**Kick-off: spindle-driven linear axis, size 120**

Machine builders who order from our catalogue need a short, strong axis for pressing and positioning. We'll offer a spindle-driven linear axis with a moving table, sold without a motor. Plan for 1,000 a year. It is a premium product: accuracy and life come before price.

**Performance**
- Stroke 100 mm, 10 mm per motor turn, 0.6 m/s, 3,400 N thrust, repeatability 0.02 mm.
- Guide life of 5,000 km under each of these alone, counted from the middle of the guide: 5,500 N sideways; 6,890 N normal to the table (700 kg lying flat); 104 N m roll; 680 N m pitch or yaw.
- 500 N radially on the drive shaft, halfway along its free end.
- IP40, -10 to +60 °C.

**Size**
- Body 120 mm wide, to line up with neighbouring axes.
- At most 125 mm high and 750 mm long, shaft included.
- At most 15 kg.

**What it must fit**
- Our motor kits: a 62 H7 recess 4 mm deep, four M6 threads on 50 × 64 mm, and a 10 h7 shaft standing out 25 mm, centred 49.5 mm above the mounting face.
- M6 slot nuts, 13.8 × 7.3 mm, for 8 mm slots. Customers bolt on from below or from either side, and add nuts to a finished axis.
- Customers' payload plates: M6 threads 37 mm apart across the table, 127.5 and 148 mm either side of its middle, and two 9 H7 centring holes 206 mm apart.

**Service**
- Greasing and changing worn seals must be possible with the load in place.

We are an aluminium machining shop. We can't harden or grind steel, and one fitter builds each axis at a bench with hand tools.

---

**What has to fit under a shaft at 49.5 mm**

At 10 mm a turn, 0.6 m/s means 3,600 rpm. The thrust asks 3,400 × 0.010 / 2π = 5.4 N m, and I allow 2.25 N m for idle friction, so the customer's motor must give about 7.7 N m. The output is 3,400 × 0.6 = 2 kW. A sliding trapezoidal screw at 50% efficiency would put another 2 kW into its nut as heat, so I take a rolled ball screw, 25 × 10, with a preloaded nut. It doesn't lock itself, so upright use needs a motor with a brake.

The guide has to lie under that screw, whose underside is 37 mm above the mounting face. A size 20 ball rail with its foot at 6 mm brings the block tops to 36 mm, which leaves 1 mm. A size 25 block, 36 mm high, would reach 42 mm and hit the screw. Two rails beside the screw would be stiffer in roll, but they need two parallel seats and four blocks. One rail is enough if its life holds.

I place two flanged blocks 220 mm apart. Each is rated 18.8 kN and 240 N m of roll for 100 km:

- Normal force: 6,890 / 2 = 3,445 N each, (18.8 / 3.445)³ × 100 = 16,000 km.
- Pitch or yaw: 680 / 0.22 = 3,090 N each, 22,000 km.
- Roll: 52 N m each, (240 / 52)³ × 100 = 9,800 km.
- Side force: 2,750 N each, which is milder still.

The rail is 420 mm long, so the blocks stay 11 mm inside its ends when the carriage touches a buffer. I screw it from below, because the blocks and everything above them then go in as one finished carriage. Seven flanged M6 screws keep about 5.7 kN each. At a friction of 0.2 they hold 7 × 5.7 × 0.2 = 8 kN sideways and, on levers of 60, 120 and 180 mm either side, about 820 N m of yaw. Milled shoulders locate the rail.

**Where the nut goes**

The fixed bearing is at the motor end. I expect up to 0.3 mm between its line and the nut's. With the nut at the carriage's near end, only some 70 mm from the bearing at the end of travel, bending the 21.5 mm screw core that far would take 12EIδ/L³, over 20 kN on paper. So the nut sits at the far end and never comes nearer than 400 mm, where the same sum gives about 120 N. The longest free span, about 500 mm, has its first whirl near 10,000 rpm even if its ends could tilt freely.

That puts the nut close to the far bearing, where a rigid seat would fight it whenever the guide gives under load. I leave 0.5 mm all round the 6003 bearing and carry it in an O-ring. The screw's tail has 1.5 mm of axial room. Over a 40 K rise, steel and aluminium differ by about 580 × 12e-6 × 40 = 0.3 mm.

At the motor end a 17 × 47 × 25 double-row angular contact bearing takes thrust both ways. An M14 × 1.5 locknut at 20 N m clamps its inner ring with about 7.5 kN, over twice the thrust. A retainer clamps the outer ring against a 3 mm lip in the drive cover. Four M8 screws take the thrust into the body, 850 N each. The 500 N on the shaft acts 23 mm in front of the journal and bends the thread's core there at 500 × 23 / 177 = 65 MPa, on top of about 65 MPa from the locknut's pull.

**Body, carriage and table**

The body is an extrusion in 6063-T6. Milled from solid, each would start as 14 kg of aluminium and leave most of it as chips. The die gives the slots for nuts and sensors, the screw ports for the covers and the channel at no extra work. Only the rail seat and the ends need accurate milling.

A carrier inside the channel joins blocks, nut and slide. The slide is the table with a 47 mm neck that meets the carrier in the 49 mm opening. Both are hollow extrusions, milled where they locate. Twelve M6 screws from below hold them together, and two 8 mm dowels locate them. One dowel sits in a slot along the travel, so I size the other for the whole thrust: 3,400 / 50 = 68 MPa in shear. The screws' friction spares the aluminium round it: 12 × 5 kN × 0.15 = 9 kN. The payload's M6 threads are steel inserts.

The covers are milled from 6061-T6 bar, since each carries a bearing seat and differs from the other. Moulded nitrile rings round the screw are the end buffers. At full speed the bare axis, nearly all of it in the screw, holds about ½ × 0.00017 × 377² = 12 J, which I expect to press one in by about 5 mm. They are no stop for a heavy load at speed: 700 kg at 0.6 m/s brings ½ × 700 × 0.6² = 126 J. So the catalogue asks for shock absorbers on such a machine, which meet the load first and are sized for its mass, speed and motor. They reach into the stroke, as the buffers stand only 1 mm beyond it.

**Closing a slot that the neck runs through**

IP40 keeps out a 1 mm wire. Brush lips would let one through. I use a stationary stainless strip, 62 × 0.2 mm, which lies over the opening on two magnet strips. Acetal deflectors on the neck lift it 12 mm through a tunnel under the table, and a sprung acetal pad at each end lays it down again. Where the strip is lifted, only the slide's underside covers the opening. A 2 mm gap there would let the wire in, so the slide runs 0.6 mm above the body, which leaves 0.4 mm for the extrusions' tolerances. Bent to a 50 mm radius, the strip sees 193,000 × 0.2 / 100 = 390 MPa. Hard 301 yields near 1,000 MPa, but the bend reverses at every pass, so fatigue must be worked out and tested. The pads and deflectors come out through the slide's ends behind two caps, so the load stays on.

Grease enters at three nipples in the slide's side, one for each block and one for the nut. A 3 mm duct in the carrier, parted by pressed pins, makes three separate lines, and two short 3 mm tubes feed the blocks. There are no cables. Sensors go in narrow slots in the steps of the body's flanks.

**Building it**

We buy the screw with its nut and machined ends, the rail, blocks, bearings, magnets and fittings. The fitter builds slide, carrier, nut, screw and blocks on their rail at the bench, fills the grease lines, carries this carriage into the body from the far end, lowers it 3 mm onto its seat and screws the rail from below. The drive cover follows with its bearing, then the locknut, tightened against a key in the screw's tail. The end cover goes on with the slide run to the far end, so that the nut holds the bearing in line. The strip is clamped at the drive end first, then drawn with 30 N and clamped at the far end. That pull depends on the fitter's hand: a slack strip can bow up toward the tunnel's roof, so a spring scale must set it.

**Check against the brief**

- Stroke and travel per turn: met, 100 mm with 1 mm more before each buffer, and 10 mm. Where a heavy load needs shock absorbers, they take part of it; how much is to be worked out and put to the buyer.
- Speed: whirl, near 10,000 rpm, stays far above 3,600. The speed limits of the bought nut and bearing are to be confirmed; running to be tested.
- Thrust: the clamps, dowel and cover screws carry it. The lives of the bought screw and bearing at full thrust are to be confirmed.
- Repeatability: to be tested. I estimate that the table gives 0.075 mm under the rated loads, so a changing load will show. The buyer must say whether 0.02 mm has to hold under one; if so, the carriage and guide must be stiffer.
- Guide life: met by calculation, 9,800 km at worst, in roll, against 5,000 km.
- Shaft load: about 130 MPa in the thread's core, where the medium-carbon steel usual for ball screws yields above 300 MPa; fatigue at the thread's notch and bearing life to be worked out and tested.
- IP40: to be tested with the 1 mm wire, at the slide's ends too. Under the table the gap on each side is 78.1 - 77.5 = 0.6 mm. At the ends the caps stand 78.1 - 77.2 = 0.9 mm above the strip beside the pads. That leaves 0.1 mm for tolerances, too little for extrusions, so the caps' lower edge must come down over the strip.
- Temperature: to be tested.
- Width: met, 120 mm. Height: met, 111 mm of 125. Length: met, 655 mm of 750, with the shaft. At the ends of the stroke 41 and 57 mm stay free between slide and covers, which costs length and mass.
- Mass: the pieces add up to an estimated 12.8 kg, which I set as the nominal figure. Under 15 kg; to be weighed.
- Motor kit, slot nuts and payload plates: met at the sizes given, except that the locknut's thread leaves only 25 - 8 = 17 mm of the shaft at 10 h7. The kit's coupling must be checked against that and the nut, which may have to sit deeper. The slots are 8.2 mm at the mouth and 18 mm inside, so a nut swivels in.
- Service with the load on: met for greasing and for the strip, its pads and deflectors, unless a plate overhangs the caps or nipples. Missed for the seals of the nut and the guide blocks, which need the axis taken apart. Before release, either the carriage must be laid out anew so that they can be changed with the load on, or the buyer must agree to an overhaul with it off.
- Cost: not costed. Three extrusion dies and four injection moulds need the 1,000 a year.
- Mounting on the covers' feet alone lets the screw's tail move by an estimated 0.4 mm, against 0.1 mm on slot nuts. The far bearing has 0.5 mm all round, less whatever its cover sits off centre, so feet alone are still to be tested under load. Slot nuts are the better mounting.

A new carriage isn't in the model yet: it still has the one whose seals need the axis taken apart.

design.py (build123d, millimetres) builds the pieces and their assembly, and ends with product, the parts list, where each made piece names the folder of its shop programs. Its other words: bodies: what moves as one, the first standing still; joins: how the copies of a body hold; joints: a tree, each at 0 in the pose drawn; flexible: thin and springy; stops: copies that meet at the end of a range; couples: gears, screws, belts and cables; order: each copy with the way it comes from, and how far; show: about six seconds of the product at work; stands: false if it is held, hung or bolted down; mounted: what a wall, door or bench holds; bends: pressed aside as the other moves; in_place: wound, tied or threaded where it sits; carries: the load of its use; yearly: how many are made in a year; spec: the ratings, loads, sizes and flows of such a product; tools: tool points with their payload; unit: two parts of one bought reducer or screw. Part 1 of 2:

FILE: design.py
"""Ball screw linear axis, size 120: 100 mm stroke, 10 mm lead, guide inside the profile, sold without a motor."""

import math

from build123d import *


# X runs across the axis, Y along the travel from the motor face, Z up from the mounting face.
WIDTH, LENGTH = 120, 630
AXIS_Z = 49.5
STROKE, LEAD = 100, 10
REACH = STROKE / 2 + 1  # from mid stroke to either buffer
TURN = 360 / LEAD  # degrees of the screw for a millimetre
SLIDE_Y = 312  # mid stroke
BOTH = (-1, 1)

# Metric threads and socket screws
PITCH = {3: 0.5, 4: 0.7, 5: 0.8, 6: 1, 8: 1.25, 10: 1.5}
CORE = {3: 2.5, 4: 3.3, 5: 4.2, 6: 5, 8: 6.8, 10: 8.5}
CLEARANCE = {4: 4.5, 5: 5.5, 6: 6.6, 8: 9}
HEAD, BUTTON_HEAD = {4: 7, 5: 8.5, 6: 10, 8: 13}, {4: 7.6, 6: 10.5}
SOCKET, BUTTON_SOCKET = {4: 3, 5: 4, 6: 5, 8: 6}, {4: 2.5, 6: 4}
DRILL_POINT, JIG_POINT = 140, 118
LEAD_IN = 0.5
PIN_FIT = 0.02  # a dowel's hole is reamed this much under for a press fit, or over for a slip fit
PIN_LEAD_IN, PIN_SHIFT = 0.3, 0.5  # a dowel that only clocks a piece stands in a slot, and may lie this far off either way

# Covers
DRIVE_COVER_T, END_COVER_T = 34, 24
COVER_H, COVER_SIDE_H, COVER_FLAT_W = 88, 83, 72
COVER_BASE = 0.5  # the covers stay clear of the mounting face
COVER_SCREWS = [(s * x, z) for x, z in ((41, 38.5), (51, 8.5)) for s in BOTH]
COVER_SINK_D, COVER_SINK = 14, 11.5
COVER_PIN_D, COVER_PIN_L, COVER_PIN_HOLE = 4, 12, 7
COVER_PIN_X, COVER_PIN_Z = 17, 4.5  # beside the rail's seat
COVER_PINS = [(-COVER_PIN_X, DRIVE_COVER_T), (COVER_PIN_X, DRIVE_COVER_T), (COVER_PIN_X, LENGTH - END_COVER_T)]
FOOT_X, FOOT_Y, FOOT_THREAD, FOOT_DRILL = 33, 10, 18, 24  # M8 for the foot mounting, whose screws enter 16
AIR_G, AIR_PITCH, AIR_CORE, AIR_THREAD, AIR_DRILL, AIR_PLUG_L = 9.728, 0.907, 8.8, 11, 16, 8  # G1/8 for sealing air, in each cover's left side
AIR_D, AIR_X, AIR_Y, AIR_Z = 5, 47, 9, 21  # from that port into the profile
SLIT_W, SLIT_H, SLIT_DEPTH = 83, 2.5, 10
GRUB_X, GRUB_Y, GRUB_L, GRUB_SINK_D, GRUB_THREAD, GRUB_DRILL = 24.5, 4.5, 8, 6.5, 10.1, 10.2  # the drill leaves the floor of the slit whole
CLAMP_SCREW_X, CLAMP_SCREW_Z, CLAMP_THREAD, CLAMP_DRILL = 16, 83.5, 9, 12
RECESS_D, RECESS_DEPTH, RECESS_CHAMFER = 62, 4, 1  # 62 H7 centres the motor kit
MOTOR_HOLES = [(x, AXIS_Z + z) for x in (-25, 25) for z in (-32, 32)]  # M6 for the motor kit
MOTOR_THREAD, MOTOR_DRILL, MOTOR_SINK_D = 12, 15, 7.5
LIP_D, LIP_T, LIP_CHAMFER = 44, 3, 1

# Profile
PROFILE_L = LENGTH - DRIVE_COVER_T - END_COVER_T
END_COVER_Y = LENGTH - END_COVER_T
PROFILE_H = 77.5
FLANK = [(60, 0), (60, 44), (56, 54.5), (49, 54.5), (49, 68), (41.5, 68), (41.5, PROFILE_H)]
OPENING_W, FLOOR_Z = 49, 8.5
CHANNEL = [(22, FLOOR_Z), (28, 14.5), (57, 14.5), (57, 24.5), (50, 24.5), (45.5, 29), (45.5, 59),
           (37.5, 59), (37.5, 70.5), (35.5, 72.5), (OPENING_W / 2, 72.5)]
PORT_BOSS_D, PORT_THREAD = 14, 20
SLOT_W, SLOT_LIP, SLOT_INNER_W, SLOT_DEPTH, SLOT_CHAMFER = 8.2, 3, 18, 12, 3  # slot 8; the M6 slot nut NST-8-M6, 13.8 x 7.3, swivels in through its mouth
SIDE_SLOT_Z = 36
BASE_SLOT_X = 35
SENSOR_W, SENSOR_INNER_W, SENSOR_LIP, SENSOR_DEPTH = 5.2, 6.5, 1.5, 6.5  # L-shaped slot for size 8 proximity sensors
SENSOR_SLOTS = [FLANK[3], FLANK[5]]
DIE_R = 0.6
STRIP_SEAT_W, STRIP_Z = 63, 77
MAGNET_X, MAGNET_W, MAGNET_T, MAGNET_GROOVE_W = 28.5, 4, 2, 4.4

# Guide: size 20 ball rail, screwed from below, with two flanged blocks; shoulders take the side load both ways
# A block is rated 18.8 kN and 240 N m of roll for 100 km. The axis's ratings ask 3.45 kN or 52 N m of each: 16,000 and 9,800 km.
RAIL_W, RAIL_H, RAIL_L, RAIL_Z = 20, 20.55, 420, 6  # the blocks stay on it with a buffer pressed flat
RAIL_Y = SLIDE_Y - RAIL_L / 2
RAIL_PITCH, RAIL_THREAD, RAIL_SINK_D, RAIL_SINK = 60, 12, 14.5, 3.5
RAIL_SCREW_L, RAIL_FLANGE_D, RAIL_FLANGE_T = 12, 13.6, 1.2  # ISO 7380-2 M6, whose flange spreads the preload over the aluminium
RAIL_HOLES = [RAIL_L / 2 + k * RAIL_PITCH for k in range(-3, 4)]
RAIL_SEAT_W, RAIL_PIN_Y = RAIL_W + 0.1, RAIL_Y - COVER_PIN_D / 2
BLOCK_W, BLOCK_BODY_W, BLOCK_L, BLOCK_STEEL_L, BLOCK_H, BLOCK_FLANGE_T, BLOCK_GAP = 63, 43, 75.3, 49.6, 30, 7.7, 4.65
BLOCK_HOLES, BLOCK_HOLE_D = [(x, y) for x in (-26.5, 26.5) for y in (-20, 20)], 5.3
BLOCK_Y, BLOCK_PLAY, BLOCK_SEAT_W = 110, 0.04, BLOCK_W + 0.1  # each side of the table's middle
BLOCK_TOP = RAIL_Z + BLOCK_H
BLOCK_PORT_Y, BLOCK_PORT_Z = BLOCK_Y - BLOCK_L / 2, BLOCK_TOP - 3.35  # the M3 grease port in the inner end cap

# Ball screw 25 x 10 and its bearings
SCREW_D, ROOT_D, ARCH_R, ARCH_SHIFT = 25, 21.5, 2.2, 0.15  # gothic arch groove for 4 mm balls
STUB_D, STUB_OUT = 10, 25  # h7, for the motor kit's clamping coupling
LOCKNUT_M, LOCKNUT_PITCH, LOCKNUT_AF, LOCKNUT_HEX_H, LOCKNUT_H = 14, 1.5, 22, 9.5, 14
LOCKNUT_THREAD_TO, LOCKNUT_RUN_OUT = 1, 1.5 * LOCKNUT_PITCH  # full thread under the bearing, then its run-out before the journal
JOURNAL_D = 17  # h5 under the clamped bearing
FLOAT_JOURNAL_D = JOURNAL_D + 0.01  # k6
FIXED_D, FIXED_W, SEAL_D, SEAL_BORE, SEAL_T = 47, 25, 40, 26, 1.5
FIXED_Y = RECESS_DEPTH + LIP_T
FLOAT_D, FLOAT_W, FLOAT_RING_D, FLOAT_IN, FLOAT_SEAT = 35, 10, 22.8, 6, 20.5
FLOAT_Y = END_COVER_Y + FLOAT_IN
FLOAT_PLAY = 0.5  # all round the floating bearing, which sits in an O-ring and follows the nut when the guide gives under load
FLOAT_O_RING_BORE, FLOAT_O_RING_CORD, FLOAT_GROOVE_D, FLOAT_GROOVE_W = 34, 3, 39.8, 4  # 70 Shore A, squeezed 20%
FLOAT_SEAT_D, FLOAT_GROOVE_IN = FLOAT_D + 2 * FLOAT_PLAY, FLOAT_IN + FLOAT_W / 2
THREAD_FROM = DRIVE_COVER_T + LEAD
THREAD_TURNS = (FLOAT_Y - THREAD_FROM) // LEAD
TAIL_AF, TAIL_SOCKET = 8, 8  # a hexagon key holds the screw here while the locknut is tightened
CIRCLIP_D, CIRCLIP_T, CIRCLIP_GROOVE_W = 16.2, 1, 1.1
NUT_D, NUT_L, NUT_FLANGE_D, NUT_FLANGE_T, NUT_FLATS, NUT_PCD, NUT_SINK_D, NUT_SINK = 40, 60, 62, 12, 48, 51, 9, 7
NUT_BORE, NUT_PILOT_L, WIPER_D, WIPER_T, WIPER_GRIP = SCREW_D + 0.1, 10, 32, 3, 0.1
RAIL_PASS_W, RAIL_PASS_Z = RAIL_W + 3, RAIL_Z + 21.5  # the nut's flange and its boss are relieved over the rail
NUT_HOLES = [(NUT_PCD / 2 * math.cos(a), NUT_PCD / 2 * math.sin(a)) for a in map(math.radians, (0, 45, 135, 180, 225, 315))]

# Bearing retainer and buffers
RETAINER_D, RETAINER_FLATS, RETAINER_T, RETAINER_BORE = 66, 48, 6, 33
RETAINER_HUB_D, RETAINER_HUB_H, RETAINER_NOSE_H = 47, 52.5, 5
RETAINER_GAP = 0.5  # left under the flange, so that the screws (2.5 N m) clamp even a bearing that is 0.25 narrow
RETAINER_Y = DRIVE_COVER_T + RETAINER_GAP
RETAINER_SPIGOT = RETAINER_Y - FIXED_Y - FIXED_W
RETAINER_PCD, RETAINER_THREAD, RETAINER_DRILL = 57, 12, 15
RETAINER_HOLES = [(RETAINER_PCD / 2 * math.cos(a), RETAINER_PCD / 2 * math.sin(a)) for a in map(math.radians, (35, 145, 215, 325))]
BUFFER_D, BUFFER_BORE, BUFFER_L, BUFFER_NOSE, BUFFER_POCKET, BUFFER_GRIP = 48, 37, 14, 0.5, 4, 1  # 90 Shore A; squat, so that it doesn't fold under the full thrust
BUFFER_Y = (RETAINER_Y + RETAINER_HUB_H, END_COVER_Y + BUFFER_POCKET)
RETAINER_SPIGOT_D, RETAINER_NOSE_D, RETAINER_RELIEF_D = FIXED_D - 0.1, BUFFER_BORE + BUFFER_GRIP, SEAL_D + 1
RETAINER_TOP = RETAINER_HUB_H + RETAINER_NOSE_H

# Slide; Y counts from its middle
SLIDE_L, SLIDE_W, TABLE_W = 354, 83, 50
SLIDE_BOTTOM, SHOULDER_Z, TABLE_Z = 78.1, 109.5, 111  # runs 0.6 above the profile, which keeps a 1 mm wire out
TUNNEL_W, TUNNEL_FLOOR, TUNNEL_ROOF = 65, 88, 98
NECK_W, NECK_L, NECK_Z, NECK_CORNER_R = 47, 204, 75.5, 6.5
M6_INSERTS = [(x, s * y) for x in (-18.5, 18.5) for y in (127.5, 148) for s in BOTH]
M5_INSERTS = [(x, y) for x in (-17.5, 17.5) for y in (-77, 77)] + [(0, -8.5), (0, 26)]
INSERT_M, INSERT_L, COLLAR_D = {5: 8, 6: 10}, {5: 9.7, 6: 12.6}, {5: 9.3, 6: 11.3}  # outer thread, length and collar, by the thread inside
COLLAR_T, COLLAR_SINK, COLLAR_PLAY = 1, 1.2, 0.2
CENTRING_HOLES = [(0, -103), (0, 103)]
CENTRING_D, CENTRING_DEPTH = 9, 2.1  # 9 H7 over an M5 thread; the centring sleeve ZBH-9, 4 long, stands out 1.9
CENTRING_SPOT_D, CENTRING_SPOT, CENTRING_CHAMFER = 14, 0.2, 0.2
TABLE_PINS, TABLE_PIN_D, TABLE_PIN_HOLE = [(0, -25.5), (0, 9)], 5, 8
SLIDE_SCREWS = [(s * 12, y) for y in (-93, -78, -26, 26, 78, 93) for s in BOTH]  # 6 N m; four stand by each guide block
SLIDE_SCREW_Z, SLIDE_SINK_D = 67.5, 11
SLIDE_PINS, SLIDE_PIN_D, SLIDE_PIN_L, SLIDE_PIN_HOLE = [(-16, s * 60) for s in BOTH], 8, 16, 9  # they take thrust and yaw
LUG_Y, LUG_Z = 48, 91.5  # M4 for the switch lug
NIPPLES, NIPPLE_Z = (-97, 72, 97), 87  # for the front block, the rear block and the nut
NIPPLE_D, NIPPLE_L, NIPPLE_HOLE, NIPPLE_SINK_D, NIPPLE_SINK = 6, 4.5, 7.5, 9.5, 2
WAY_D, WAY_X, WAY_Z = 2.5, 19, 85.5  # grease ways

# Carrier, between the buffers; Y counts from the middle of the slide
CARRIER_FRONT = BUFFER_Y[0] + BUFFER_L + REACH - SLIDE_Y
CARRIER_BACK = BUFFER_Y[1] - BUFFER_L - REACH - NUT_FLANGE_T - SLIDE_Y
CARRIER_W, CARRIER_BOTTOM, CARRIER_BORE, CARRIER_DATUM_Z = 66, 25.5, 38, 33.5
CARRIER_WAIST_W = 54
CARRIER_FLANK = [(RAIL_PASS_W / 2, RAIL_PASS_Z), (13.5, CARRIER_BOTTOM), (21, CARRIER_BOTTOM), (CARRIER_W / 2, CARRIER_DATUM_Z), (CARRIER_W / 2, 51.5),
                 (CARRIER_WAIST_W / 2, 57.5), (CARRIER_WAIST_W / 2, 66), (NECK_W / 2, 69.5)]
NUT_BOSS_L, NUT_SEAT, RUN_OUT_W = 50, 51, 12
NUT_BOSS_Y = CARRIER_BACK - NUT_BOSS_L
BLOCK_SCREWS = [(x, s * BLOCK_Y + y) for s in BOTH for x, y in BLOCK_HOLES]
CARRIER_THREAD, CARRIER_DRILL = 14, 17

# Grease lines: pins pressed across the carrier's duct part it into one line for each nipple
DUCT_D, DUCT_X, DUCT_Z = 3, 22, 61
DUCT_PLUGS, DUCT_PLUG_D, DUCT_PLUG_L = (-104, -58, 58, 86), 5, 8
FEED_LEAN, FEED_L = 10, 14.5  # from the slide's seat down into the duct
FEED_OUT = (math.sin(math.radians(-FEED_LEAN)), 0, math.cos(math.radians(FEED_LEAN)))
O_RING_BORE, O_RING_CORD, O_RING_SINK = 3, 1.5, 1.2  # squeezed 20%
O_RING_D = O_RING_BORE + 2 * O_RING_CORD
FITTING_D, FITTING_STUD, FITTING_THREAD, FITTING_BORE, CONNECTOR_L, ELBOW_L, ELBOW_Y = 6, 4, 6, 1.5, 9, 11, 66  # M3 push-in fittings
HOSE_D, HOSE_WALL, HOSE_GRIP, HOSE_IN, HOSE_BEND_Y = 3, 0.5, 0.05, 6, 50

# Cover strip, its clamps, deflectors and pads
STRIP_W, STRIP_T, STRIP_TUCK = 62, 0.2, 9
STRIP_LIFT, STRIP_R, STRIP_ANGLE, STRIP_CREST = 12, 50, 27, NECK_L / 2  # the wave that travels with the slide
STRIP_FLANK = (STRIP_LIFT - (2 * STRIP_R + STRIP_T) * (1 - math.cos(math.radians(STRIP_ANGLE)))) / math.sin(math.radians(STRIP_ANGLE))
STRIP_FRONT, STRIP_BACK = DRIVE_COVER_T - STRIP_TUCK - SLIDE_Y, END_COVER_Y + STRIP_TUCK - SLIDE_Y
CLAMP_T, CLAMP_R, CLAMP_PLATE_W, CLAMP_TOP, CLAMP_CORNER_R = 1.2, 1.2, 41, 87.5, 3
CLAMP_Z = STRIP_Z + STRIP_T
WALL, DRAFT = 2, 1.5
DEFLECTOR_W, DEFLECTOR_L, RUNNER_W, DEFLECTOR_SCREW_H = 46, 22, 17, 6
DEFLECTOR_H = STRIP_Z + STRIP_LIFT - NECK_Z
PAD_W, PAD_L, PAD_T, PAD_Y, EAR_W, EAR_T = 60, 22, 3, 162, 7, 2  # the ears pass the mouths of the posts' slots
POST_X, POST_D, POST_BORE, POST_H = 34, 7.2, 5, 23
POST_SLOT_W, POST_SLOT_Z, RAMP_L, RAMP_H = 8, 103, 10, 4
PLUNGER_D, PLUNGER_L, PLUNGER_R = 4.9, 10, 2
SPRING_D, SPRING_WIRE, SPRING_COILS, SPRING_FREE = 4.6, 0.7, 10, 15.8  # 10.5 N each; a free plunger stands 3 higher, under the ramp's mouth
SPRING_FITTED = POST_SLOT_Z - PLUNGER_L - CLAMP_Z - PAD_T

# Slide caps and their clips; heights count from the slide's lower edge
CAP_W, CAP_H, CAP_T, CAP_R, CAP_DRAFT, CAP_EDGE_R = 82, 29.5, 9, 45, 3, 0.8
CAP_SEAT_T, CAP_SEAT_BOTTOM, CAP_SEAT_R, BLADE_T = 8.3, 2.4, 2.5, 1
CAP_SCREW_X, CAP_SCREW_H, CAP_SINK_D, CAP_PEG_X, CAP_THREAD, CAP_DRILL = 9, 24, 7.8, 21, 12, 15
PEG_D, PEG_L, PEG_HOLE_D, PEG_HOLE = 3, 4, 3.3, 5
STOP_FROM, STOP_TO, STOP_L = 1, 20, SLIDE_L / 2 - PAD_Y - POST_SLOT_W / 2
CLIP_W, CLIP_T, CLIP_PLAY = 52, 1.6, 0.1
CHEEK_W = (CAP_W - CLIP_W) / 2 - 2 * CLIP_PLAY
BARB_W, BARB_L, BARB_H, BARB_LAND, NOTCH_L = 8, 1.7, 0.5, 0.25, 2

UP, DOWN, FRONT, BACK, RIGHT, LEFT = (0, 0, 1), (0, 0, -1), (0, -1, 0), (0, 1, 0), (1, 0, 0), (-1, 0, 0)
ON, UNDER = (Align.CENTER, Align.CENTER, Align.MIN), (Align.CENTER, Align.CENTER, Align.MAX)
STANDING, HANGING = (Align.CENTER, Align.MIN), (Align.CENTER, Align.MAX)


def facing(way, *points):
    """Places on a face that looks this way."""
    return Locations(*[Plane(p, z_dir=way) for p in points])


def symmetric(half):
    return half + [(-x, z) for x, z in reversed(half)]


def slope(degrees):
    return math.tan(math.radians(degrees))


def bore(d, depth, lead_in=0):
    """A flat-bottomed hole at each current place."""
    Cylinder(d / 2, depth, align=UNDER, mode=Mode.SUBTRACT)
    if lead_in:
        Cone(d / 2, d / 2 + lead_in, lead_in, align=UNDER, mode=Mode.SUBTRACT)


def drill(d, depth, lead_in=0, point=DRILL_POINT):
    """A hole that ends in the drill's point."""
    bore(d, depth, lead_in)
    with Locations((0, 0, -depth)):
        Cone(0, d / 2, d / 2 / slope(point / 2), align=UNDER, mode=Mode.SUBTRACT)


def tap(m, thread, depth, lead_in=0):
    bore(m, thread, lead_in)
    drill(CORE[m], depth)


def pin_slot(place, d, depth):
    """A slot along the place's X, in which a dowel has a slip fit across."""
    width = d + PIN_FIT
    with BuildSketch(place) as slot:
        SlotCenterToCenter(2 * PIN_SHIFT, width)
    extrude(slot.sketch, -depth, mode=Mode.SUBTRACT)
    with BuildSketch(place) as mouth:
        SlotCenterToCenter(2 * PIN_SHIFT, width + 2 * PIN_LEAD_IN)
    extrude(mouth.sketch, -PIN_LEAD_IN, taper=45, mode=Mode.SUBTRACT)


def seat_outline(width, floor, top, stock=0):
    """A guide's seat between two shoulders with lead-ins."""
    way = math.copysign(1, top - floor)
    return symmetric([(width / 2 - stock, floor + way * stock), (width / 2 - stock, top - way * (LEAD_IN + stock)), (width / 2 + LEAD_IN, top)])


def turned(outline):
    """Revolves an outline of (diameter, z) about Z."""
    with BuildSketch(Plane.XZ) as half:
        Polygon(*[(d / 2, z) for d, z in outline], align=None)
    revolve(half.sketch, Axis.Z)


def socket(across_flats, top, depth):
    with BuildSketch(Plane.XY.offset(top)) as key:
        RegularPolygon(across_flats / 2, 6, major_radius=False)
    extrude(key.sketch, -depth, mode=Mode.SUBTRACT)


# ---------------------------------------------------------------- body

def profile_section(stock=0):
    """The extruded section; stock lies in the rail's seat."""
    with BuildSketch() as section:
        Polygon(*symmetric(FLANK), align=None)
        Polygon(*symmetric(CHANNEL + [(OPENING_W / 2, PROFILE_H)]), align=None, mode=Mode.SUBTRACT)
        with Locations(*COVER_SCREWS):
            Circle(PORT_BOSS_D / 2)
        side_slots = [Location((s * WIDTH / 2, SIDE_SLOT_Z), s * 90) for s in BOTH]
        with Locations(*side_slots, *[Location((s * BASE_SLOT_X, 0)) for s in BOTH]):
            Polygon(*symmetric([(SLOT_W / 2, 0), (SLOT_W / 2, SLOT_LIP), (SLOT_INNER_W / 2, SLOT_LIP),
                                (SLOT_INNER_W / 2, SLOT_DEPTH - SLOT_CHAMFER), (SLOT_INNER_W / 2 - SLOT_CHAMFER, SLOT_DEPTH)]), align=None, mode=Mode.SUBTRACT)
        with Locations(*[(s * (x + SENSOR_W / 2), z) for x, z in SENSOR_SLOTS for s in BOTH]):
            Rectangle(SENSOR_W, SENSOR_DEPTH, align=HANGING, mode=Mode.SUBTRACT)
        with Locations(*[(s * (x + SENSOR_W - SENSOR_INNER_W / 2), z - SENSOR_LIP) for x, z in SENSOR_SLOTS for s in BOTH]):
            Rectangle(SENSOR_INNER_W, SENSOR_DEPTH - SENSOR_LIP, align=HANGING, mode=Mode.SUBTRACT)
        fillet(section.vertices(), DIE_R)
        Polygon(*seat_outline(RAIL_W, RAIL_Z, FLOOR_Z, stock), align=None, mode=Mode.SUBTRACT)
        with Locations((0, STRIP_Z)):
            Rectangle(STRIP_SEAT_W, PROFILE_H, align=STANDING, mode=Mode.SUBTRACT)
        with Locations(*[(s * MAGNET_X, STRIP_Z) for s in BOTH]):
            Rectangle(MAGNET_GROOVE_W, MAGNET_T, align=HANGING, mode=Mode.SUBTRACT)
        with Locations(*COVER_SCREWS):
            Circle(CORE[8] / 2, mode=Mode.SUBTRACT)
    return section.sketch


def make_profile():
    with BuildPart() as profile:
        extrude(Plane.XZ * profile_section(), PROFILE_L, dir=BACK)
        with Locations((RAIL_W / 2, 0, RAIL_Z)):
            Box(RAIL_SEAT_W, PROFILE_L, FLOOR_Z - RAIL_Z, align=(Align.MAX, Align.MIN, Align.MIN), mode=Mode.SUBTRACT)
        with facing(DOWN, *[(0, RAIL_Y - DRIVE_COVER_T + y, 0) for y in RAIL_HOLES]):
            bore(RAIL_SINK_D, RAIL_SINK)
            bore(CLEARANCE[6], RAIL_Z)
        with facing(UP, (0, RAIL_PIN_Y - DRIVE_COVER_T, RAIL_Z)):
            bore(COVER_PIN_D - PIN_FIT, RAIL_Z, PIN_LEAD_IN)
        for way, y in ((FRONT, 0), (BACK, PROFILE_L)):
            with facing(way, *[(x, y, z) for x, z in COVER_SCREWS]):
                bore(8, PORT_THREAD)
            with facing(way, *[(x, y, COVER_PIN_Z) for x, end in COVER_PINS if end == y + DRIVE_COVER_T]):
                drill(COVER_PIN_D - PIN_FIT, COVER_PIN_HOLE, PIN_LEAD_IN)
    return profile.part


def cover_blank(thickness, air_side):
    """What both covers share. The face toward the profile is at Y = 0, the outer one at Y = -thickness."""
    with BuildPart() as cover:
        with BuildSketch(Plane.XZ):
            with BuildLine():
                Polyline((0, COVER_BASE), (WIDTH / 2, COVER_BASE), (WIDTH / 2, COVER_SIDE_H))
                top = Line((0, COVER_H), (COVER_FLAT_W / 2, COVER_H))
                TangentArc(top @ 1, (WIDTH / 2, COVER_SIDE_H), tangent=top % 1)
                mirror(about=Plane.YZ)
            make_face()
        extrude(amount=thickness)
        chamfer(cover.faces().filter_by(Axis.Y).edges(), LEAD_IN)
        with facing(FRONT, *[(x, -thickness, z) for x, z in COVER_SCREWS]):
            bore(COVER_SINK_D, COVER_SINK)
            bore(CLEARANCE[8], thickness)
        with BuildSketch(Plane.XZ):
            with Locations((0, STRIP_Z + SLIT_H / 2)):
                SlotOverall(SLIT_W, SLIT_H)
        extrude(amount=SLIT_DEPTH, mode=Mode.SUBTRACT)
        with facing(BACK, *[(s * CLAMP_SCREW_X, 0, CLAMP_SCREW_Z) for s in BOTH]):
            tap(4, CLAMP_THREAD, CLAMP_DRILL)
        with facing(UP, *[(s * GRUB_X, -GRUB_Y, COVER_H) for s in BOTH]):
            tap(5, GRUB_THREAD, GRUB_DRILL, (GRUB_SINK_D - 5) / 2)
        with facing(DOWN, *[(s * FOOT_X, -FOOT_Y, COVER_BASE) for s in BOTH]):
            tap(8, FOOT_THREAD, FOOT_DRILL, LEAD_IN)
        with facing((air_side, 0, 0), (air_side * WIDTH / 2, -AIR_Y, AIR_Z)):
            bore(AIR_G, AIR_THREAD, LEAD_IN)
            drill(AIR_CORE, AIR_DRILL, point=JIG_POINT)
        with facing(BACK, (air_side * AIR_X, 0, AIR_Z)):
            drill(AIR_D, AIR_Y)
    return cover.part


def make_drive_cover():
    """One dowel locates it and a second clocks it. The nut stays 400 or more away, where 0.3 off line bends the screw with 150 N at most."""
    with BuildPart() as cover:
        add(cover_blank(DRIVE_COVER_T, -1))
        with facing(BACK, (-COVER_PIN_X, 0, COVER_PIN_Z)):
            drill(COVER_PIN_D + PIN_FIT, COVER_PIN_HOLE, PIN_LEAD_IN)
        pin_slot(Plane((COVER_PIN_X, 0, COVER_PIN_Z), RIGHT, BACK), COVER_PIN_D, COVER_PIN_HOLE)
        with facing(FRONT, (0, -DRIVE_COVER_T, AXIS_Z)):
            bore(RECESS_D, RECESS_DEPTH, RECESS_CHAMFER)
        with facing(FRONT, (0, RECESS_DEPTH - DRIVE_COVER_T, AXIS_Z)):
            bore(LIP_D, LIP_T, LIP_CHAMFER)
        with facing(FRONT, *[(x, -DRIVE_COVER_T, z) for x, z in MOTOR_HOLES]):
            tap(6, MOTOR_THREAD, MOTOR_DRILL, (MOTOR_SINK_D - 6) / 2)
        with facing(BACK, (0, 0, AXIS_Z)):
            bore(FIXED_D, DRIVE_COVER_T - FIXED_Y, LEAD_IN)
        with facing(BACK, *[(x, 0, AXIS_Z + z) for x, z in RETAINER_HOLES]):
            tap(5, RETAINER_THREAD, RETAINER_DRILL)
    return cover.part


def make_end_cover():
    """The floating bearing in its O-ring is its pilot, and a dowel clocks it; its screws leave it 0.5 to follow the nut."""
    with BuildPart() as cover:
        add(cover_blank(END_COVER_T, 1))
        pin_slot(Plane((-COVER_PIN_X, 0, COVER_PIN_Z), UP, BACK), COVER_PIN_D, COVER_PIN_HOLE)
        with facing(BACK, (0, 0, AXIS_Z)):
            bore(BUFFER_D - BUFFER_GRIP, BUFFER_POCKET, LEAD_IN)
        with facing(BACK, (0, -BUFFER_POCKET, AXIS_Z)):
            bore(FLOAT_SEAT_D, FLOAT_SEAT - BUFFER_POCKET, LEAD_IN)
        with facing(BACK, (0, -FLOAT_GROOVE_IN, AXIS_Z)):
            Cylinder(FLOAT_GROOVE_D / 2, FLOAT_GROOVE_W, mode=Mode.SUBTRACT)
    return cover.part


def make_bearing_retainer():
    """Its spigot clamps the fixed bearing's outer ring, and its nose carries a buffer."""
    with BuildPart() as retainer:
        turned([(RETAINER_RELIEF_D, -RETAINER_SPIGOT), (RETAINER_SPIGOT_D - 2 * LEAD_IN, -RETAINER_SPIGOT), (RETAINER_SPIGOT_D, LEAD_IN - RETAINER_SPIGOT),
                (RETAINER_SPIGOT_D, 0), (RETAINER_D, 0), (RETAINER_D, RETAINER_T), (RETAINER_HUB_D, RETAINER_T), (RETAINER_HUB_D, RETAINER_HUB_H),
                (RETAINER_NOSE_D, RETAINER_HUB_H), (RETAINER_NOSE_D, RETAINER_TOP - LEAD_IN), (RETAINER_NOSE_D - 2 * LEAD_IN, RETAINER_TOP),
                (RETAINER_BORE, RETAINER_TOP), (RETAINER_BORE, 0), (RETAINER_RELIEF_D, 0)])
        Box(2 * RETAINER_D, RETAINER_FLATS, 4 * RETAINER_TOP, mode=Mode.INTERSECT)
        with facing(UP, *[(x, y, RETAINER_T) for x, y in RETAINER_HOLES]):
            bore(CLEARANCE[5], RETAINER_T)
    return retainer.part


def make_buffer():
    with BuildPart() as buffer:
        turned([(BUFFER_BORE, 0), (BUFFER_D, 0), (BUFFER_D, BUFFER_POCKET), (BUFFER_D - 2 * BUFFER_NOSE, BUFFER_L), (BUFFER_BORE, BUFFER_L)])
        fillet(buffer.edges().group_by(Axis.Z)[-1], 0.8)
    return buffer.part


# ---------------------------------------------------------------- slide

def slide_section(stock=0):
    """The extruded section; stock lies on the table and under the neck."""
    step = TABLE_Z - SHOULDER_Z
    with BuildSketch() as section:
        Polygon(*symmetric([(NECK_W / 2, NECK_Z - stock), (NECK_W / 2, SLIDE_BOTTOM), (SLIDE_W / 2, SLIDE_BOTTOM), (SLIDE_W / 2, SHOULDER_Z),
                            (TABLE_W / 2 + step, SHOULDER_Z), (TABLE_W / 2 - stock, TABLE_Z + stock)]), align=None)
        fillet(section.vertices().filter_by_position(Axis.Y, SLIDE_BOTTOM, SHOULDER_Z), DIE_R)
        with Locations((0, TUNNEL_FLOOR)):
            RectangleRounded(TUNNEL_W, TUNNEL_ROOF - TUNNEL_FLOOR, DIE_R, align=STANDING, mode=Mode.SUBTRACT)
    return section.sketch


def post_slot():
    """Guides a pad's post over its whole height; a ramp at its mouth presses the plunger in. It opens toward +Y."""
    foot = SLIDE_L / 2 + POST_SLOT_W / 2 - RAMP_L
    with BuildPart() as slot:
        with BuildSketch(Plane.YZ):
            Polygon((PAD_Y, NECK_Z), (foot + RAMP_L, NECK_Z), (foot + RAMP_L, POST_SLOT_Z + RAMP_H), (foot, POST_SLOT_Z), (PAD_Y, POST_SLOT_Z), align=None)
        extrude(amount=POST_SLOT_W / 2, both=True)
        with Locations((0, PAD_Y, NECK_Z)):
            Cylinder(POST_SLOT_W / 2, POST_SLOT_Z - NECK_Z, align=ON)
        with BuildSketch(Plane((0, foot, POST_SLOT_Z))):
            Circle(POST_SLOT_W / 2)
        extrude(amount=math.hypot(RAMP_L, RAMP_H), dir=(0, RAMP_L, RAMP_H))
    return slot.part


def make_slide():
    post_way = post_slot()
    with BuildPart() as slide:
        extrude(Plane.XZ * slide_section(), SLIDE_L / 2, both=True)
        # neck and tunnel floor end where the strip comes down
        with BuildSketch(Plane.XY.offset(NECK_Z)):
            with Locations(*[(0, s * (NECK_L + SLIDE_L) / 2) for s in BOTH]):
                RectangleRounded(TUNNEL_W, SLIDE_L, NECK_CORNER_R)
        extrude(amount=TUNNEL_FLOOR + 1 - NECK_Z, mode=Mode.SUBTRACT)
        with Locations(*[Location((s * POST_X, 0), turn) for s in BOTH for turn in (0, 180)]):
            add(post_way, mode=Mode.SUBTRACT)
        for m, holes in ((5, M5_INSERTS), (6, M6_INSERTS)):
            with facing(UP, *[(x, y, TABLE_Z) for x, y in holes]):
                bore(COLLAR_D[m] + COLLAR_PLAY, COLLAR_SINK)
                bore(INSERT_M[m], TABLE_Z - TUNNEL_ROOF)
        with facing(UP, *[(x, y, TABLE_Z) for x, y in CENTRING_HOLES]):
            bore(CENTRING_SPOT_D, CENTRING_SPOT)
            bore(5, TABLE_Z - TUNNEL_ROOF)
            with Locations((0, 0, -CENTRING_SPOT)):
                bore(CENTRING_D, CENTRING_DEPTH - CENTRING_SPOT, CENTRING_CHAMFER)
        with facing(UP, *[(x, y, TABLE_Z) for x, y in TABLE_PINS]):
            drill(TABLE_PIN_D, TABLE_PIN_HOLE, LEAD_IN)
        with facing(DOWN, *[(x, y, NECK_Z) for x, y in SLIDE_SCREWS]):
            bore(6, TUNNEL_FLOOR - NECK_Z)
        pin_slot(Plane((*SLIDE_PINS[0], NECK_Z), BACK, DOWN), SLIDE_PIN_D, SLIDE_PIN_HOLE)
        with facing(DOWN, (*SLIDE_PINS[1], NECK_Z)):
            drill(SLIDE_PIN_D + PIN_FIT, SLIDE_PIN_HOLE, PIN_LEAD_IN)
        for side in BOTH:
            with facing((side, 0, 0), *[(side * SLIDE_W / 2, e * LUG_Y, LUG_Z) for e in BOTH]):
                bore(4, (SLIDE_W - TUNNEL_W) / 2)
        with facing(RIGHT, *[(SLIDE_W / 2, y, NIPPLE_Z) for y in NIPPLES]):
            bore(NIPPLE_SINK_D, NIPPLE_SINK)
            bore(NIPPLE_D, NIPPLE_HOLE)
        with facing(RIGHT, *[(SLIDE_W / 2, y, WAY_Z) for y in NIPPLES]):
            drill(WAY_D, SLIDE_W / 2 - WAY_X + 0.5)
        with facing(DOWN, *[(WAY_X, y, NECK_Z) for y in NIPPLES]):
            drill(WAY_D, WAY_Z - NECK_Z - 0.5)
        for end in BOTH:
            with facing((0, end, 0), *[(s * CAP_SCREW_X, end * SLIDE_L / 2, SLIDE_BOTTOM + CAP_SCREW_H) for s in BOTH]):
                tap(4, CAP_THREAD, CAP_DRILL)
            with facing((0, end, 0), *[(s * CAP_PEG_X, end * SLIDE_L / 2, SLIDE_BOTTOM + CAP_SCREW_H) for s in BOTH]):
                drill(PEG_HOLE_D, PEG_HOLE)
            with facing((0, end, 0), (0, end * NECK_L / 2, NECK_Z + DEFLECTOR_SCREW_H)):
                tap(4, CAP_THREAD, CAP_DRILL)
    return slide.part


def carrier_section(stock=0):
    """The extruded section, with the grease duct on its right; stock lies on top."""
    with BuildSketch() as section:
        Polygon(*symmetric(CARRIER_FLANK + [(NECK_W / 2, NECK_Z + stock)]), align=None)
        fillet(section.vertices().filter_by_position(Axis.Y, CARRIER_BOTTOM, NECK_Z - 1), DIE_R)
        with Locations((0, AXIS_Z)):
            Circle(CARRIER_BORE / 2, mode=Mode.SUBTRACT)
        with Locations((DUCT_X, DUCT_Z)):
            Circle(DUCT_D / 2, mode=Mode.SUBTRACT)
    return section.sketch


def make_carrier():
    """Joins slide, guide blocks and ball nut, which sits in a boss at the far end."""
    seat_l = NUT_BOSS_Y - CARRIER_FRONT
    with BuildPart() as carrier:
        extrude(Plane.XZ.offset(-CARRIER_FRONT) * carrier_section(), CARRIER_BACK - CARRIER_FRONT, dir=BACK)
        with Locations((0, NUT_BOSS_Y, CARRIER_DATUM_Z)):
            Box(CARRIER_W, seat_l, BLOCK_TOP, align=(Align.CENTER, Align.MAX, Align.MAX), mode=Mode.SUBTRACT)
        with BuildSketch(Plane.XZ.offset(-NUT_BOSS_Y)):
            with Locations(((BLOCK_W - BLOCK_SEAT_W) / 2, 0)):
                Polygon(*seat_outline(BLOCK_SEAT_W, BLOCK_TOP, CARRIER_DATUM_Z)[::-1], align=None)
        extrude(amount=seat_l, dir=FRONT, mode=Mode.SUBTRACT)
        with Locations((0, NUT_BOSS_Y, BLOCK_TOP)):
            Box(CARRIER_W, RUN_OUT_W, BLOCK_TOP, align=(Align.CENTER, Align.MAX, Align.MAX), mode=Mode.SUBTRACT)
        with facing(BACK, (0, CARRIER_BACK, AXIS_Z)):
            bore(NUT_D, NUT_SEAT, LEAD_IN)
        with facing(BACK, *[(x, CARRIER_BACK, AXIS_Z + z) for x, z in NUT_HOLES]):
            tap(5, CARRIER_THREAD, CARRIER_DRILL)
        with facing(DOWN, *[(x, y, BLOCK_TOP) for x, y in BLOCK_SCREWS]):
            tap(5, CARRIER_THREAD, CARRIER_DRILL)
        with facing(DOWN, *[(x, y, BLOCK_TOP) for x, y in SLIDE_SCREWS]):
            bore(SLIDE_SINK_D, SLIDE_SCREW_Z - BLOCK_TOP)
            bore(CLEARANCE[6], NECK_Z - BLOCK_TOP)
        with facing(UP, *[(x, y, NECK_Z) for x, y in SLIDE_PINS]):
            drill(SLIDE_PIN_D - PIN_FIT, SLIDE_PIN_HOLE, PIN_LEAD_IN)
        # grease comes in through an O-ring under each nipple, and leaves by two elbows and an O-ring at the nut
        with facing(UP, *[(WAY_X, y, NECK_Z) for y in NIPPLES]):
            bore(O_RING_D, O_RING_SINK)
        with facing(FEED_OUT, *[(WAY_X, y, NECK_Z) for y in NIPPLES]):
            drill(WAY_D, FEED_L, point=JIG_POINT)
        with facing(DOWN, *[(DUCT_X, s * ELBOW_Y, BLOCK_TOP) for s in BOTH]):
            tap(3, FITTING_THREAD, DUCT_Z - BLOCK_TOP - 0.5)
        with facing(BACK, (DUCT_X, CARRIER_BACK, DUCT_Z)):
            bore(O_RING_D, O_RING_SINK)
        with facing(RIGHT, *[(CARRIER_WAIST_W / 2, y, DUCT_Z) for y in DUCT_PLUGS]):
            drill(DUCT_PLUG_D - PIN_FIT, DUCT_PLUG_L, PIN_LEAD_IN, JIG_POINT)
    return carrier.part


# ---------------------------------------------------------------- cover strip

def make_cover_strip():
    """Flat when free; the slide's deflectors lift it as drawn. Y counts from the middle of the slide, Z from the strip's seat."""
    with BuildPart() as strip:
        with BuildSketch(Plane.YZ):
            with BuildLine():
                for way, end in ((-1, STRIP_FRONT), (1, STRIP_BACK)):
                    for up in (0, STRIP_T):
                        crest = Line((0, STRIP_LIFT + up), (way * STRIP_CREST, STRIP_LIFT + up))
                        over = JernArc(crest @ 1, crest % 1, STRIP_R + up, -way * STRIP_ANGLE)
                        flank = Line(over @ 1, over @ 1 + (over % 1) * STRIP_FLANK)
                        foot = JernArc(flank @ 1, flank % 1, STRIP_R + STRIP_T - up, way * STRIP_ANGLE)
                        Line(foot @ 1, (end, up))
                    Line((end, 0), (end, STRIP_T))
            make_face()
        extrude(amount=STRIP_W / 2, both=True)
    return strip.part


def make_strip_clamp():
    """Its foot lies on the strip in the cover's slit, under two grub screws; its plate is screwed to the cover at Y = 0."""
    with BuildPart() as clamp:
        with BuildSketch(Plane.YZ) as angle:
            Polygon((-STRIP_TUCK, 0), (CLAMP_T, 0), (CLAMP_T, CLAMP_TOP - CLAMP_Z), (0, CLAMP_TOP - CLAMP_Z), (0, CLAMP_T), (-STRIP_TUCK, CLAMP_T), align=None)
            fillet(angle.vertices().sort_by_distance((CLAMP_T, 0))[0], CLAMP_R + CLAMP_T)
            fillet(angle.vertices().sort_by_distance((0, CLAMP_T))[0], CLAMP_R)
        extrude(amount=CLAMP_PLATE_W / 2, both=True)
        fillet(clamp.edges().filter_by(Axis.Y).group_by(Axis.Z)[-1], CLAMP_CORNER_R)
        with Locations((0, -STRIP_TUCK, 0)):
            Box(STRIP_W, STRIP_TUCK - CLAMP_R - CLAMP_T, CLAMP_T, align=(Align.CENTER, Align.MIN, Align.MIN))
        with facing(BACK, *[(s * CLAMP_SCREW_X, CLAMP_T, CLAMP_SCREW_Z - CLAMP_Z) for s in BOTH]):
            bore(CLEARANCE[4], CLAMP_T)
    return clamp.part


def runners(inside):
    """The deflector's two ramps under the strip's curve, this far inside their skin."""
    with BuildPart() as pair:
        with BuildSketch():
            with Locations(*[(s * (DEFLECTOR_W - RUNNER_W) / 2, inside) for s in BOTH]):
                Rectangle(RUNNER_W - 2 * inside, 2 * DEFLECTOR_H, align=STANDING)
        extrude(amount=DEFLECTOR_L - inside, taper=1)
        with Locations((0, DEFLECTOR_H - STRIP_R, 0)):
            Cylinder(STRIP_R - inside, 2 * DEFLECTOR_W, rotation=(0, 90, 0), mode=Mode.INTERSECT)
        fillet([e for e in pair.edges() if e.center().Z > 0.1], DIE_R)
    return pair.part


def deflector_skin():
    with BuildPart() as skin:
        add(runners(0))
        with BuildSketch():
            with Locations((0, DEFLECTOR_SCREW_H)):
                Rectangle(DEFLECTOR_W - 2 * RUNNER_W + WALL, 2 * DEFLECTOR_SCREW_H - WALL)
        extrude(amount=WALL, taper=DRAFT)
        with Locations((0, DEFLECTOR_SCREW_H, WALL)):
            bore(CLEARANCE[4], WALL)
    return skin.part


def make_deflector():
    """Stands on the carrier, screwed to the end of the neck, and comes out through the slide's end. Y is up, Z away from the neck."""
    with BuildPart() as deflector:
        add(deflector_skin())
        add(runners(WALL), mode=Mode.SUBTRACT)
    return deflector.part


def make_pressure_pad():
    """Lays the strip down again. Two ears beside its sole carry hollow posts, which hold the springs and run in the slide's side walls."""
    lean = (POST_H - PAD_T) * slope(0.5)
    with BuildPart() as pad:
        with BuildSketch(Plane.XY.offset(PAD_T)):
            RectangleRounded(PAD_W, PAD_L, 3)
        extrude(amount=-PAD_T, taper=DRAFT)
        fillet(pad.faces().sort_by(Axis.Z)[0].edges(), 1.5)
        with BuildSketch(Plane.XY.offset(PAD_T)):
            Rectangle(2 * POST_X, EAR_W)
            with Locations(*[(s * POST_X, 0) for s in BOTH]):
                Circle(POST_D / 2 + lean)
        extrude(amount=-EAR_T, taper=DRAFT)
        with Locations(*[(s * POST_X, 0, PAD_T) for s in BOTH]):
            Cone(POST_D / 2 + lean, POST_D / 2, POST_H - PAD_T, align=ON)
            Cone(POST_BORE / 2, POST_BORE / 2 + lean, POST_H - PAD_T, align=ON, mode=Mode.SUBTRACT)
    return pad.part


def make_pad_plunger():
    """Shuts a spring into its post, and rides down the slide's ramp as the pad goes in."""
    with BuildPart() as plunger:
        Cylinder(PLUNGER_D / 2, PLUNGER_L, align=ON)
        fillet(plunger.edges().group_by(Axis.Z)[-1], PLUNGER_R)
    return plunger.part


def make_pad_spring():
    with BuildPart() as spring:
        Cylinder(SPRING_D / 2, SPRING_FITTED, align=ON)
        Cylinder(SPRING_D / 2 - SPRING_WIRE, SPRING_FITTED, align=ON, mode=Mode.SUBTRACT)
    return spring.part


# ---------------------------------------------------------------- slide caps: Y up, Z away from the slide

def crown(bottom, top, thickness, radius, corner):
    """The caps' side view: drafted at top and bottom, arched in front."""
    with BuildSketch(Plane.YZ) as side:
        with Locations(((bottom + top) / 2, 0)):
            Trapezoid(top - bottom, thickness + 1, 90 - CAP_DRAFT, align=STANDING)
        with Locations((CAP_H / 2, thickness - radius)):
            Circle(radius, mode=Mode.INTERSECT)
        fillet(side.vertices().filter_by_position(Axis.Y, 1, thickness), corner)
    return side.sketch


def clip_seat(grown):
    return crown(CAP_SEAT_BOTTOM - grown, CAP_H + grown, CAP_SEAT_T + grown, CAP_R + grown, CAP_SEAT_R + grown)


def cheeks(inside):
    """The cap's two ends beside the clip, this far inside their skin."""
    with BuildPart() as pair:
        with BuildSketch():
            with Locations(*[(s * (CAP_W - CHEEK_W) / 2, CAP_H / 2) for s in BOTH]):
                Rectangle(CHEEK_W - 2 * inside, CAP_H - 2 * inside)
        extrude(amount=CAP_T + 1, taper=CAP_DRAFT)
        with Locations((0, CAP_H / 2, CAP_T - CAP_R)):
            Cylinder(CAP_R - inside, 2 * CAP_W, rotation=(0, 90, 0), mode=Mode.INTERSECT)
        fillet([e for e in pair.edges() if e.center().Z > 0.1], CAP_EDGE_R)
    return pair.part


def cap_skin():
    with BuildPart() as skin:
        add(cheeks(0))
        extrude(crown(CAP_SEAT_BOTTOM, CAP_H - 0.1, CAP_SEAT_T, CAP_R, CAP_SEAT_R), CLIP_W / 2 + WALL, both=True)
        with Locations(*[(s * CAP_SCREW_X, CAP_SCREW_H, WALL) for s in BOTH]):
            Cone(CAP_SINK_D / 2, CAP_SINK_D / 2 + CAP_T * slope(1), CAP_T, align=ON, mode=Mode.SUBTRACT)
            bore(CLEARANCE[4], WALL)
    return skin.part


def make_slide_cap():
    with BuildPart() as blades:  # they shut the pad's posts into their slots
        with BuildSketch(Plane.XY.offset(-STOP_L)):
            with Locations(*[(s * POST_X, STOP_FROM) for s in BOTH]):
                Rectangle(BLADE_T, STOP_TO - STOP_FROM, align=STANDING)
        extrude(amount=STOP_L + CAP_T, taper=-0.6)
        with Locations((0, CAP_H / 2, CAP_T - CAP_R)):
            Cylinder(CAP_R - WALL / 2, 2 * CAP_W, rotation=(0, 90, 0), mode=Mode.INTERSECT)
    with BuildPart() as rooms:
        with BuildSketch():
            with Locations((0, CAP_H / 2)):
                Rectangle(CLIP_W + 4 * WALL, CAP_H + WALL)
        extrude(amount=CAP_T, taper=CAP_DRAFT)
        extrude(clip_seat(-WALL), CLIP_W, both=True, mode=Mode.INTERSECT)
        with Locations(*[(s * CAP_SCREW_X, CAP_SCREW_H) for s in BOTH]):
            Cone(CAP_SINK_D / 2 + 1.5, CAP_SINK_D / 2 + 1.5 + CAP_T * slope(DRAFT), CAP_T, align=ON, mode=Mode.SUBTRACT)
        add(cheeks(WALL))
    with BuildPart() as peg:  # a thin blade, which leaves no sink on the face above it
        Cone(PEG_D / 2 - 0.05, PEG_D / 2 + 0.07, PEG_L + CAP_SEAT_T - WALL, align=ON)
        with BuildSketch():
            Rectangle(BLADE_T, 2 * PEG_D)
        extrude(amount=PEG_L + CAP_T, taper=-0.6, mode=Mode.INTERSECT)
    with BuildPart() as cap:
        add(cap_skin())
        add(rooms.part, mode=Mode.SUBTRACT)
        # notches for the clip's barbs
        with Locations(*[(s * (CLIP_W - BARB_W - 1) / 2, CAP_H / 2) for s in BOTH]):
            Box(BARB_W + 1 + CLIP_PLAY, CAP_H, NOTCH_L, align=ON, mode=Mode.SUBTRACT)
        with Locations(*[(s * CAP_PEG_X, CAP_SCREW_H, -PEG_L) for s in BOTH]):
            add(peg.part)
        add(blades.part)
    return cap.part


def clip_skin():
    with BuildPart() as skin:
        with BuildSketch(Plane.XY.offset(NOTCH_L - BARB_L - CLIP_PLAY)):
            Rectangle(CLIP_W, 3 * CAP_H)
        extrude(amount=2 * CAP_T, taper=1)
        extrude(clip_seat(CLIP_PLAY + CLIP_T), CLIP_W, both=True, mode=Mode.INTERSECT)
    return skin.part


def make_cap_clip():
    """Hides the cap's screws; four barbs snap into the cap's notches, and their backs slope at 45 degrees so that a thumb pushes it off."""
    catch = NOTCH_L - CLIP_PLAY
    with BuildPart() as clip:
        add(clip_skin())
        extrude(clip_seat(CLIP_PLAY), CLIP_W, both=True, mode=Mode.SUBTRACT)
        with BuildSketch(Plane.YZ) as barbs:
            for wall, inward in ((CAP_SEAT_BOTTOM - CLIP_PLAY, 1), (CAP_H + CLIP_PLAY, -1)):
                root, rise = wall + inward * 0.05, BARB_H + CLIP_PLAY
                tip, foot = root + inward * rise, wall - inward * 0.5
                Polygon(*[(foot, catch - BARB_L), (root, catch - BARB_L), (tip, NOTCH_L - rise - BARB_LAND), (tip, NOTCH_L - rise), (root, NOTCH_L), (foot, NOTCH_L)][::-inward], align=None)
        for side in BOTH:
            extrude(Pos(side * (CLIP_W / 2 - BARB_W), 0, 0) * barbs.sketch, BARB_W - 0.1, dir=(side, 0, 0))
    return clip.part


# ---------------------------------------------------------------- bought units

def rail_outline(play=0):
    half = RAIL_W / 2 + play
    return symmetric([(half - LEAD_IN, 0), (half, LEAD_IN), (half, 6), (half - 3, 9), (half - 3, 14), (half, 17), (half, RAIL_H - 1), (half - 1, RAIL_H + play)])


def make_guide_rail():
    with BuildPart() as rail:
        with BuildSketch(Plane.XZ):
            Polygon(*rail_outline(), align=None)
        extrude(amount=RAIL_L, dir=BACK)
        chamfer(rail.faces().filter_by(Axis.Y).edges(), LEAD_IN)
        with facing(DOWN, *[(0, y, 0) for y in RAIL_HOLES]):
            tap(6, RAIL_THREAD, RAIL_THREAD + 3)
    return rail.part

def make_guide_block():
    """The flanged body and two end caps that turn the balls round; the front cap's port leads grease to their returns. Z counts from the rail's foot."""
    with BuildPart() as block:
        with BuildSketch(Plane.XZ):
            Polygon(*symmetric([(BLOCK_BODY_W / 2, BLOCK_GAP), (BLOCK_BODY_W / 2, BLOCK_H - BLOCK_FLANGE_T), (BLOCK_W / 2, BLOCK_H - BLOCK_FLANGE_T),
                                (BLOCK_W / 2, BLOCK_H - LEAD_IN), (BLOCK_W / 2 - LEAD_IN, BLOCK_H)]), align=None)
        extrude(amount=BLOCK_STEEL_L / 2, both=True)
        with BuildSketch(Plane.XZ):
            with Locations((0, BLOCK_GAP + 0.3)):
                RectangleRounded(BLOCK_BODY_W - 1, BLOCK_H - BLOCK_GAP - 0.6, 2, align=STANDING)
        extrude(amount=BLOCK_L / 2, both=True)
        with BuildSketch(Plane.XZ):
            Polygon(*rail_outline(BLOCK_PLAY), align=None)
        extrude(amount=BLOCK_L, both=True, mode=Mode.SUBTRACT)
        with facing(UP, *[(x, y, BLOCK_H) for x, y in BLOCK_HOLES]):
            bore(BLOCK_HOLE_D, BLOCK_FLANGE_T)
        with facing(FRONT, (0, -BLOCK_L / 2, BLOCK_PORT_Z - RAIL_Z)):
            tap(3, FITTING_THREAD, FITTING_THREAD + 2)
        with facing(UP, (0, FITTING_THREAD + 1 - BLOCK_L / 2, BLOCK_PORT_Z - RAIL_Z)):
            bore(FITTING_BORE, BLOCK_H - RAIL_H)
    return block.part


def make_grease_connector():
    """Straight push-in fitting; it seats at Z = 0."""
    with BuildPart() as connector:
        turned([(FITTING_BORE, -FITTING_STUD), (3, -FITTING_STUD), (3, 0), (FITTING_D, 0), (FITTING_D, CONNECTOR_L), (FITTING_BORE, CONNECTOR_L)])
        with facing(UP, (0, 0, CONNECTOR_L)):
            bore(HOSE_D - HOSE_GRIP, HOSE_IN, LEAD_IN)
    return connector.part


def make_grease_elbow():
    """Swivelling push-in elbow; it seats at Z = 0, and its mouth looks along +Y."""
    height = BLOCK_TOP - BLOCK_PORT_Z
    with BuildPart() as elbow:
        Cylinder(3 / 2, FITTING_STUD, align=UNDER)
        Cylinder(FITTING_D / 2, 2 * height, align=ON)
        with facing(BACK, (0, ELBOW_L, height)):
            Cylinder(FITTING_D / 2 - 0.2, ELBOW_L, align=UNDER)
            bore(HOSE_D - HOSE_GRIP, HOSE_IN, LEAD_IN)
            bore(FITTING_BORE - 0.2, ELBOW_L)
        with facing(DOWN, (0, 0, -FITTING_STUD)):
            bore(FITTING_BORE, FITTING_STUD + height + 1)
    return elbow.part


def make_grease_hose():
    """From the rear block's connector to its elbow; both ends go in with one push. Y counts from the middle of the slide."""
    with BuildPart() as hose:
        with BuildLine() as path:
            start = Line((0, BLOCK_PORT_Y - CONNECTOR_L + HOSE_IN), (0, HOSE_BEND_Y))
            bend = JernArc(start @ 1, start % 1, DUCT_X / 2, 180)
            Line(bend @ 1, (DUCT_X, ELBOW_Y - ELBOW_L + HOSE_IN))
        with BuildSketch(Plane(start @ 0, z_dir=FRONT)):
            Circle(HOSE_D / 2)
            Circle(HOSE_D / 2 - HOSE_WALL, mode=Mode.SUBTRACT)
        sweep(path=path.wire())
    return hose.part


def make_o_ring():
    with BuildPart() as o_ring:
        Torus((O_RING_BORE + O_RING_CORD) / 2, O_RING_CORD / 2)
    return o_ring.part


def make_bearing_o_ring():
    with BuildPart() as o_ring:
        Torus((FLOAT_O_RING_BORE + FLOAT_O_RING_CORD) / 2, FLOAT_O_RING_CORD / 2)
    return o_ring.part


def make_air_plug():
    with BuildPart() as plug:
        turned([(0, -AIR_PLUG_L), (AIR_CORE, -AIR_PLUG_L), (AIR_G, LEAD_IN - AIR_PLUG_L), (AIR_G, 0), (0, 0)])
        socket(5, 0, 4)
    return plug.part


def make_ball_screw():
    """Rolled right-hand screw with machined ends; Z counts from the motor face."""
    thread_to, tail = THREAD_FROM + THREAD_TURNS * LEAD, FLOAT_Y + FLOAT_W
    nut_thread, journal = FIXED_Y - LOCKNUT_H - 1, FIXED_Y + LOCKNUT_THREAD_TO + LOCKNUT_RUN_OUT
    with BuildPart() as turn:
        with BuildLine():
            path = Helix(LEAD, LEAD, SCREW_D / 2, center=(0, 0, -LEAD / 2))
        with BuildSketch(Plane.XZ):
            with BuildLine():
                root = (ROOT_D / 2, -LEAD / 2)
                flanks = [RadiusArc(root, (ROOT_D / 2 + ARCH_R, -LEAD / 2 + s * (ARCH_R - ARCH_SHIFT)), s * ARCH_R) for s in BOTH]
                Line(*[flank @ 1 for flank in flanks])
            make_face()
        sweep(path=path, is_frenet=True)
    with BuildPart() as pitch:
        Cylinder(SCREW_D / 2, LEAD, align=ON, rotation=(0, 0, 90))
        for k in range(2):
            add(Pos(0, 0, k * LEAD) * turn.part, mode=Mode.SUBTRACT)
    with BuildPart() as screw:
        turned([(0, 8 - STUB_OUT), (3.3, 7 - STUB_OUT), (3.3, 1.5 - STUB_OUT), (5, -STUB_OUT), (STUB_D - 1, -STUB_OUT), (STUB_D, 0.5 - STUB_OUT), (STUB_D, nut_thread),
                (LOCKNUT_M - 2, nut_thread), (LOCKNUT_M, nut_thread + 1), (LOCKNUT_M, journal), (JOURNAL_D - 1, journal), (JOURNAL_D, journal + 0.5), (JOURNAL_D, FIXED_Y + FIXED_W),
                (SCREW_D, FIXED_Y + FIXED_W), (SCREW_D, THREAD_FROM - 4), (ROOT_D - 0.5, THREAD_FROM - 2), (ROOT_D - 0.5, THREAD_FROM), (0, THREAD_FROM)])
        turned([(0, thread_to), (ROOT_D - 0.5, thread_to), (ROOT_D - 0.5, FLOAT_Y), (FLOAT_JOURNAL_D, FLOAT_Y), (FLOAT_JOURNAL_D, tail), (CIRCLIP_D, tail),
                (CIRCLIP_D, tail + CIRCLIP_GROOVE_W), (JOURNAL_D, tail + CIRCLIP_GROOVE_W), (JOURNAL_D, tail + 2.5), (JOURNAL_D - 1, tail + 3), (0, tail + 3)])
        socket(TAIL_AF, tail + 3, TAIL_SOCKET)
        with Locations(*[(0, 0, THREAD_FROM + k * LEAD) for k in range(THREAD_TURNS)]):
            add(pitch.part, clean=False)
    return screw.part


def make_ball_nut():
    """The flange's seat is at Z = 0 and holds the grease port; the balls and their returns aren't drawn."""
    tip, pilot, body = NUT_L - NUT_FLANGE_T, NUT_D - 0.02, NUT_D - 0.4
    with BuildPart() as nut:
        turned([(NUT_BORE, -NUT_FLANGE_T), (NUT_FLANGE_D, -NUT_FLANGE_T), (NUT_FLANGE_D, 0), (pilot, 0), (pilot, NUT_PILOT_L), (body, NUT_PILOT_L),
                (body, tip - 1), (body - 2, tip), (NUT_BORE, tip)])
        for way, z in ((DOWN, -NUT_FLANGE_T), (UP, tip)):
            with facing(way, (0, 0, z)):
                bore(WIPER_D, WIPER_T)
        Box(2 * NUT_FLANGE_D, NUT_FLATS, 4 * NUT_L, mode=Mode.INTERSECT)
        with Locations((0, RAIL_PASS_Z - AXIS_Z, 0)):
            Box(RAIL_PASS_W, NUT_FLATS, 4 * NUT_L, align=(Align.CENTER, Align.MAX, Align.CENTER), mode=Mode.SUBTRACT)
        with facing(DOWN, *[(x, y, -NUT_FLANGE_T) for x, y in NUT_HOLES]):
            bore(NUT_SINK_D, NUT_SINK)
            bore(CLEARANCE[5], NUT_FLANGE_T)
        port = Vector(DUCT_X, DUCT_Z - AXIS_Z, 0)
        with facing(UP, port):
            bore(WAY_D, NUT_FLANGE_T / 2)
        with facing(-port, (0, 0, -NUT_FLANGE_T / 2 + WAY_D / 2)):
            bore(WAY_D - 0.5, port.length)
    return nut.part


def make_nut_wiper():
    return ring(NUT_BORE, WIPER_D + WIPER_GRIP, WIPER_T)
